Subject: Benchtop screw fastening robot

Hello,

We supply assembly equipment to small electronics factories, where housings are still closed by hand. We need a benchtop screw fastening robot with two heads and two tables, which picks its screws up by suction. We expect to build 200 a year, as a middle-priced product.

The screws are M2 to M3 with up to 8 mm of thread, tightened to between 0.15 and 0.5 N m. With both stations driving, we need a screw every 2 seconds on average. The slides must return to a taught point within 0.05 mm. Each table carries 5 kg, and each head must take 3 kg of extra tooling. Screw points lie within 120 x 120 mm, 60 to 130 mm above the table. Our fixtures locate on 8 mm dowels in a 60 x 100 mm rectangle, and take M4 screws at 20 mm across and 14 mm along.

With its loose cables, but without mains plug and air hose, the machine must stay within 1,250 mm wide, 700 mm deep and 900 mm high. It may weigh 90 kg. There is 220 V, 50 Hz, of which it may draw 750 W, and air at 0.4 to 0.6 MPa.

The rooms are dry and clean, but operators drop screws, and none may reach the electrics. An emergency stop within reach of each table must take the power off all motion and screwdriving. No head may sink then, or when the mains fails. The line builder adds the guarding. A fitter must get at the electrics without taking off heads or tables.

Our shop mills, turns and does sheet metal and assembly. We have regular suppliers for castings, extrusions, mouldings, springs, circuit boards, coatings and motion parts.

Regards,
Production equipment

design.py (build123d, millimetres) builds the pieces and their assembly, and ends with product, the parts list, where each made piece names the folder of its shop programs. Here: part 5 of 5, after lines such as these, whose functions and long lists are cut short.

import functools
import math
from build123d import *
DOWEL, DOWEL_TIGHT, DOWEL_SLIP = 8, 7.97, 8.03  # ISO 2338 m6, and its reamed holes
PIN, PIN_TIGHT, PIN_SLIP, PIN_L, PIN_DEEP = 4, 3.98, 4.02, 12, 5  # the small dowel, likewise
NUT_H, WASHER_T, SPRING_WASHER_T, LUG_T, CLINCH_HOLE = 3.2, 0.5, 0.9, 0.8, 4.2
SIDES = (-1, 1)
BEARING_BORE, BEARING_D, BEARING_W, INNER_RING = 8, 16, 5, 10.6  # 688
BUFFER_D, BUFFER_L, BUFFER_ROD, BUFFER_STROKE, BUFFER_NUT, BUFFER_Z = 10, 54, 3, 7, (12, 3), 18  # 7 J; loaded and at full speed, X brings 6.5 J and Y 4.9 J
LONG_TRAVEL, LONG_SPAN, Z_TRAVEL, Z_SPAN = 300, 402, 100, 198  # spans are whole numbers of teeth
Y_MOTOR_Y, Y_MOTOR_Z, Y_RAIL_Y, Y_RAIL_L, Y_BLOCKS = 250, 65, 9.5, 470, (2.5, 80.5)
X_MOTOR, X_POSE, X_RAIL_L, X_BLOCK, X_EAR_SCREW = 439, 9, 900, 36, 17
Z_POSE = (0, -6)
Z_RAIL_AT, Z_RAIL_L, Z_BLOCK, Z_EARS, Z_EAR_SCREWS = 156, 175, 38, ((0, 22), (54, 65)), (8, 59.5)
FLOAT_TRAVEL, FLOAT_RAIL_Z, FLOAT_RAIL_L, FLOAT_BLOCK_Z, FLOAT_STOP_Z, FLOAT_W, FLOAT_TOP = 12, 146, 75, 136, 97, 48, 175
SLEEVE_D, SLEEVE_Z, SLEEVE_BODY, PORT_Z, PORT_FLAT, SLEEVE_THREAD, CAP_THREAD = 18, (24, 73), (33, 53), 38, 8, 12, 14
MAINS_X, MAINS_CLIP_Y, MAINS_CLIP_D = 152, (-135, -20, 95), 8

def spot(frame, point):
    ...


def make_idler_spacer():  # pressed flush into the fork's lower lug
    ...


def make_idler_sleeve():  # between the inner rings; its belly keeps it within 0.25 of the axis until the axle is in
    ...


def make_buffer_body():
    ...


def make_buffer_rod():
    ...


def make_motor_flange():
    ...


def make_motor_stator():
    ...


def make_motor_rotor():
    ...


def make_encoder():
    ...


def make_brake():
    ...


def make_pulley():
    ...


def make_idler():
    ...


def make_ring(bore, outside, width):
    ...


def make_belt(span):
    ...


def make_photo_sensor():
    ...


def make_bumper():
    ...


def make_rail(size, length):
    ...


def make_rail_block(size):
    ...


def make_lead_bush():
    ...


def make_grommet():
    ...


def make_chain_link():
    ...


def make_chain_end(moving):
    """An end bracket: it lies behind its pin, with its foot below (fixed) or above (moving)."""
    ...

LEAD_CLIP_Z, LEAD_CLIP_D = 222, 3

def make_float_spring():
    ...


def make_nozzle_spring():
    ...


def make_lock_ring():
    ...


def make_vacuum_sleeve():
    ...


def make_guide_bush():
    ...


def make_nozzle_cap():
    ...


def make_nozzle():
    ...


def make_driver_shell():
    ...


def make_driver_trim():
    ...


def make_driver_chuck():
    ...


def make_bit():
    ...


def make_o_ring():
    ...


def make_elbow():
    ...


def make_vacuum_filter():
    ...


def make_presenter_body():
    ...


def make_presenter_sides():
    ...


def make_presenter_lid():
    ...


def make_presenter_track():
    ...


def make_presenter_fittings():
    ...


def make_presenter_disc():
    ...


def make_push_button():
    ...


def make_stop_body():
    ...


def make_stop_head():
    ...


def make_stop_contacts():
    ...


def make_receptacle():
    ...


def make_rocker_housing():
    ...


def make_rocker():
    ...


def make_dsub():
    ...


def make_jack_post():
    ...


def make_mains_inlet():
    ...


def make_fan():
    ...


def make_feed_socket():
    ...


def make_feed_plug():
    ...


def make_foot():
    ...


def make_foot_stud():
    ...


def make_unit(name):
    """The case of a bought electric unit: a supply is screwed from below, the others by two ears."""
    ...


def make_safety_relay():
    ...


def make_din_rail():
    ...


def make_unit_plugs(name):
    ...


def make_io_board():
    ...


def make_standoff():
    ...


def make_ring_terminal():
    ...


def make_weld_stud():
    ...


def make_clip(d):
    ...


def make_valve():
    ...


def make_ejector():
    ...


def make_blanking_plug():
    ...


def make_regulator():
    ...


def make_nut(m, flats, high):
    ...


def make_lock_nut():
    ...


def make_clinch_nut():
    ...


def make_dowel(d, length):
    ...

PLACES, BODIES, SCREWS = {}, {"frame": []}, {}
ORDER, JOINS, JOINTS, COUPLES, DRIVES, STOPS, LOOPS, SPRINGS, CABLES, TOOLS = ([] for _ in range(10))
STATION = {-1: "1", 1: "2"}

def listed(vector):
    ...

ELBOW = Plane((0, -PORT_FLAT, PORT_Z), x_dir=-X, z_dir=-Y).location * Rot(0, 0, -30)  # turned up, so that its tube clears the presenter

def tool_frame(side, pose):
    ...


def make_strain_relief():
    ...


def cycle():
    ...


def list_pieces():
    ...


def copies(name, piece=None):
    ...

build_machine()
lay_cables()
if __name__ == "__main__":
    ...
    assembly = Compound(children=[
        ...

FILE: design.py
        *copies("Lock ring", make_lock_ring()),  # Lock ring
        *copies("Vacuum sleeve", make_vacuum_sleeve()),  # Vacuum sleeve
        *copies("Nozzle", make_nozzle()),  # Nozzle
        *copies("Nozzle cap", make_nozzle_cap()),  # Nozzle cap
        *copies("Idler spacer", make_idler_spacer()),  # Idler spacer
        *copies("Idler sleeve", make_idler_sleeve()),  # Idler sleeve
        *copies("Guide bush", make_guide_bush()),  # Guide bush
        *copies("Float spring", make_float_spring()),  # Float spring
        *copies("Nozzle spring", make_nozzle_spring()),  # Nozzle spring
        *copies("IO board", make_io_board()),  # IO board
        *copies("X rail", make_rail(15, X_RAIL_L)),  # X rail
        *copies("X block", make_rail_block(15)),  # X block
        *copies("Y rail", make_rail(20, Y_RAIL_L)),  # Y rail
        *copies("Y block", make_rail_block(20)),  # Y block
        *copies("Z rail", make_rail(12, Z_RAIL_L)),  # Z rail
        *copies("Z block", make_rail_block(12)),  # Z block
        *copies("Float rail", make_rail(12, FLOAT_RAIL_L)),  # Float rail
        *copies("Float block", make_rail_block(12)),  # Float block
        *copies("Motor flange", make_motor_flange()),  # Motor flange
        *copies("Motor stator", make_motor_stator()),  # Motor stator
        *copies("Motor rotor", make_motor_rotor()),  # Motor rotor
        *copies("Motor encoder", make_encoder()),  # Motor encoder
        *copies("Motor brake", make_brake()),  # Motor brake
        *copies("Pulley", make_pulley()),  # Pulley
        *copies("Idler", make_idler()),  # Idler
        *copies("Long belt", make_belt(LONG_SPAN)),  # Long belt
        *copies("Z belt", make_belt(Z_SPAN)),  # Z belt
        *copies("Bearing inner ring", make_ring(BEARING_BORE, INNER_RING, BEARING_W)),  # Bearing inner ring
        *copies("Bearing outer ring", make_ring(11, BEARING_D, BEARING_W)),  # Bearing outer ring
        *copies("Photo sensor", make_photo_sensor()),  # Photo sensor
        *copies("Bumper", make_bumper()),  # Bumper
        *copies("Buffer body", make_buffer_body()),  # Buffer body
        *copies("Buffer rod", make_buffer_rod()),  # Buffer rod
        *copies("Buffer nut", make_nut(BUFFER_D, *BUFFER_NUT)),  # Buffer nut
        *copies("DIN rail", make_din_rail()),  # DIN rail
        *copies("Grommet", make_grommet()),  # Grommet
        *copies("Lead bush", make_lead_bush()),  # Lead bush
        *copies("Cable clip 3", make_clip(LEAD_CLIP_D)),  # Cable clip 3
        *copies("Cable clip 8", make_clip(MAINS_CLIP_D)),  # Cable clip 8
        *copies("Strain relief", make_strain_relief()),  # Strain relief
        *copies("Chain link", make_chain_link()),  # Chain link
        *copies("Chain fixed end", make_chain_end(False)),  # Chain fixed end
        *copies("Chain moving end", make_chain_end(True)),  # Chain moving end
        *copies("Driver shell", make_driver_shell()),  # Driver shell
        *copies("Driver trim", make_driver_trim()),  # Driver trim
        *copies("Driver chuck", make_driver_chuck()),  # Driver chuck
        *copies("Bit", make_bit()),  # Bit
        *copies("Bit seal", make_o_ring()),  # Bit seal
        *copies("Elbow", make_elbow()),  # Elbow
        *copies("Vacuum filter", make_vacuum_filter()),  # Vacuum filter
        *copies("Presenter body", make_presenter_body()),  # Presenter body
        *copies("Presenter sides", make_presenter_sides()),  # Presenter sides
        *copies("Presenter lid", make_presenter_lid()),  # Presenter lid
        *copies("Presenter track", make_presenter_track()),  # Presenter track
        *copies("Presenter fittings", make_presenter_fittings()),  # Presenter fittings
        *copies("Presenter disc", make_presenter_disc()),  # Presenter disc
        *copies("Push button", make_push_button()),  # Push button
        *copies("Button nut", make_nut(16, 18, 3)),  # Button nut
        *copies("Stop body", make_stop_body()),  # Stop body
        *copies("Stop head", make_stop_head()),  # Stop head
        *copies("Stop nut", make_ring(22, 29, 6)),  # Stop nut
        *copies("Stop contacts", make_stop_contacts()),  # Stop contacts
        *copies("Rocker housing", make_rocker_housing()),  # Rocker housing
        *copies("Rocker", make_rocker()),  # Rocker
        *copies("Pendant socket", make_dsub()),  # Pendant socket
        *copies("Jack post", make_jack_post()),  # Jack post
        *copies("Mains inlet", make_mains_inlet()),  # Mains inlet
        *copies("Receptacle", make_receptacle()),  # Receptacle
        *copies("Fan", make_fan()),  # Fan
        *copies("Presenter socket", make_feed_socket()),  # Presenter socket
        *copies("Socket nut", make_nut(16, 18, 2)),  # Socket nut
        *copies("Presenter plug", make_feed_plug()),  # Presenter plug
        *copies("Foot", make_foot()),  # Foot
        *copies("Foot stud", make_foot_stud()),  # Foot stud
        *copies("Motor supply", make_unit("Motor supply")),  # Motor supply
        *copies("Logic supply", make_unit("Logic supply")),  # Logic supply
        *copies("Driver supply", make_unit("Driver supply")),  # Driver supply
        *copies("Drive", make_unit("Drive")),  # Drive
        *copies("Controller", make_unit("Controller")),  # Controller
        *copies("Safety relay", make_safety_relay()),  # Safety relay
        *copies("Contactor", make_unit("Contactor")),  # Contactor
        *copies("Mains filter", make_unit("Mains filter")),  # Mains filter
        *copies("Terminal block", make_unit("Terminal block")),  # Terminal block
        *copies("Motor supply terminals", make_unit_plugs("Motor supply")),  # Motor supply terminals
        *copies("Logic supply terminals", make_unit_plugs("Logic supply")),  # Logic supply terminals
        *copies("Driver supply terminals", make_unit_plugs("Driver supply")),  # Driver supply terminals
        *copies("Drive terminals", make_unit_plugs("Drive")),  # Drive terminals
        *copies("Controller terminals", make_unit_plugs("Controller")),  # Controller terminals
        *copies("Safety relay terminals", make_unit_plugs("Safety relay")),  # Safety relay terminals
        *copies("Contactor terminals", make_unit_plugs("Contactor")),  # Contactor terminals
        *copies("Mains filter terminals", make_unit_plugs("Mains filter")),  # Mains filter terminals
        *copies("Terminal block terminals", make_unit_plugs("Terminal block")),  # Terminal block terminals
        *copies("Standoff", make_standoff()),  # Standoff
        *copies("Weld stud", make_weld_stud()),  # Weld stud
        *copies("Spring washer", make_ring(4.1, 7.6, SPRING_WASHER_T)),  # Spring washer
        *copies("Earth terminal", make_ring_terminal()),  # Earth terminal
        *copies("Valve", make_valve()),  # Valve
        *copies("Ejector", make_ejector()),  # Ejector
        *copies("Blanking plug", make_blanking_plug()),  # Blanking plug
        *copies("Filter regulator", make_regulator()),  # Filter regulator
        *copies("Nut M3", make_nut(3, 5.5, 2.4)),  # Nut M3
        *copies("Nut M4", make_nut(4, 7, NUT_H)),  # Nut M4
        *copies("Sleeve nut", make_nut(SLEEVE_THREAD, 18, 6)),  # Sleeve nut
        *copies("Lock nut", make_lock_nut()),  # Lock nut
        *copies("Clinch nut", make_clinch_nut()),  # Clinch nut
        *copies("Washer M3", make_ring(3.2, 7, WASHER_T)),  # Washer M3
        *copies("Dowel 4x12", make_dowel(PIN, PIN_L)),  # Dowel 4x12
        *copies("Dowel 8x30", make_dowel(DOWEL, 30)),  # Dowel 8x30
        *copies("Dowel 8x40", make_dowel(DOWEL, 40)),  # Dowel 8x40
        *copies("Cap screw M5x16"),  # Cap screw M5x16
        *copies("Set screw M4x4"),  # Set screw M4x4
        *copies("Cap screw M4x10"),  # Cap screw M4x10
        *copies("Hexagon bolt M4x20"),  # Hexagon bolt M4x20
        *copies("Cap screw M4x14"),  # Cap screw M4x14
        *copies("Cap screw M4x30"),  # Cap screw M4x30
        *copies("Cap screw M4x16"),  # Cap screw M4x16
        *copies("Button screw M3x8"),  # Button screw M3x8
        *copies("Cap screw M3x8"),  # Cap screw M3x8
        *copies("Cap screw M3x16"),  # Cap screw M3x16
        *copies("Button screw M3x12"),  # Button screw M3x12
        *copies("Cap screw M4x20"),  # Cap screw M4x20
        *copies("Cap screw M5x40"),  # Cap screw M5x40
        *copies("Button screw M6x25"),  # Button screw M6x25
        *copies("Button screw M4x10"),  # Button screw M4x10
        *copies("Button screw M4x12"),  # Button screw M4x12
        *copies("Button screw M4x6"),  # Button screw M4x6
        *copies("Button screw M3x5"),  # Button screw M3x5
        *copies("Button screw M3x6"),  # Button screw M3x6
        *copies("Cap screw M3x25"),  # Cap screw M3x25
        *copies("Sunk screw M4x16"),  # Sunk screw M4x16
        *copies("Sunk screw M3x8"),  # Sunk screw M3x8
        *copies("Button screw M4x35"),  # Button screw M4x35
        *copies("Cap screw M5x10"),  # Cap screw M5x10
        *copies("Cap screw M4x12"),  # Cap screw M4x12
        *copies("Sunk screw M4x20"),  # Sunk screw M4x20
        *copies("Cap screw M8x50"),  # Cap screw M8x50
        *copies("Cap screw M3x12"),  # Cap screw M3x12
        *copies("Button screw M3x10"),  # Button screw M3x10
        *copies("Cap screw M5x20"),  # Cap screw M5x20
        *copies("Button screw M4x8"),  # Button screw M4x8
        *copies("Cap screw M3x10"),  # Cap screw M3x10
        *copies("Cap screw M5x12"),  # Cap screw M5x12
        *copies("Set screw M4x6"),  # Set screw M4x6
        *copies("Button screw M5x12"),  # Button screw M5x12
        *copies("Button screw M4x16"),  # Button screw M4x16
    ])

    product = {
        "name": "Benchtop screw fastening robot, two heads and two tables",
        "yearly": 200,
        "pieces": list_pieces(),
        "bodies": BODIES,
        "joins": JOINS,
        # Just beyond both ends, X and Y meet a shock absorber and Z a rubber bumper. Over a presenter the controller stops Z at the pickup height, 44 down.
        "joints": sorted(JOINTS, key=lambda joint: joint["on"] != "frame"),
        "stops": STOPS,
        "loops": LOOPS,
        "couples": COUPLES,
        "springs": SPRINGS,
        "drives": DRIVES,
        "tools": TOOLS,
        # Rails
        #   220 V, 3.4 A: inlet with a T 6.3 A fuse, two-pole rocker, filter, terminal block; from there a three-core cable (L, N, PE) to each of the four supplies.
        #   220 V switched: the live of both screwdriver supplies loops from the terminal block through one pole of both contactors.
        #   48 V switched, 12.5 A: the motor supply feeds six drives of 5 A peak through two poles of both contactors, three drives to a side, on 1.5 mm2.
        #   30 V, 2 A, twice: each screwdriver's own supply.
        #   24 V, 6.5 A: the logic supply feeds controller, safety relay and fan.
        #   24 V switched, 1.6 A: one contact of the safety relay feeds each contactor's coil; the third feeds the I/O board (1.1 A fuse) and the controller's presenter plugs.
        #   Earth: from the inlet to a post of its own on the floor plate; from two more posts to terminal block, rear panel, front panel and fascia. No contact lies in it.
        #   The frame is screwed to the bare floor plate, and the deck plates to the frame on bare countersinks.
        # Loads and inputs
        #   X, Y and Z motors (2.8 A a phase, 4 x 0.5 mm2) and their encoders: two cables each to their own drive; those of Z pass upright and chain.
        #   Drives: pulse, direction, enable and alarm, each to a plug of its own on the controller; any alarm halts all axes.
        #   Z brakes: an output of the I/O board in series with the brake contact of the Z drive, which opens when that drive trips, is disabled or loses its supply.
        #   Without current a brake holds 174 N, against 47 N of head and payload.
        #   Vacuum valves and screwdriver starts: outputs of the I/O board.
        #   Six home sensors and two float sensors: inputs of the I/O board, which a 16-way flat cable joins to the controller.
        #   Nine buttons, vacuum switches, clutch signals, presenters and pendant sockets: the controller, with a pole for each core.
        #   Both stop buttons lie in series, on two channels, to the safety relay. It drops both contactors, and so all drives and screwdrivers; it cuts the presenters
        #   and the I/O board, so that the brakes close; and it tells the controller. The button at the far right resets it, if both mirror contacts have closed.
        "cables": CABLES,
        "order": ORDER,
        "show": cycle(),
        "carries": [{"on": [f"Table-{n}"], "newtons": 50} for n in STATION.values()],
        # The flows are suction, 0.8 bar under the room's pressure
        "spec": {"grams": 76000, "size": [None, 600, None], "volts": 220, "watts": 750,
                 "flows": [{"of": "air", "bar": 0.8, "in": listed(spot(tool, (0, 0, 0.6))), "out": listed(spot(tool * ELBOW, (12, 0, 7.5))), "bore": 2} for tool in map(tool_frame, SIDES, Z_POSE)]},
    }
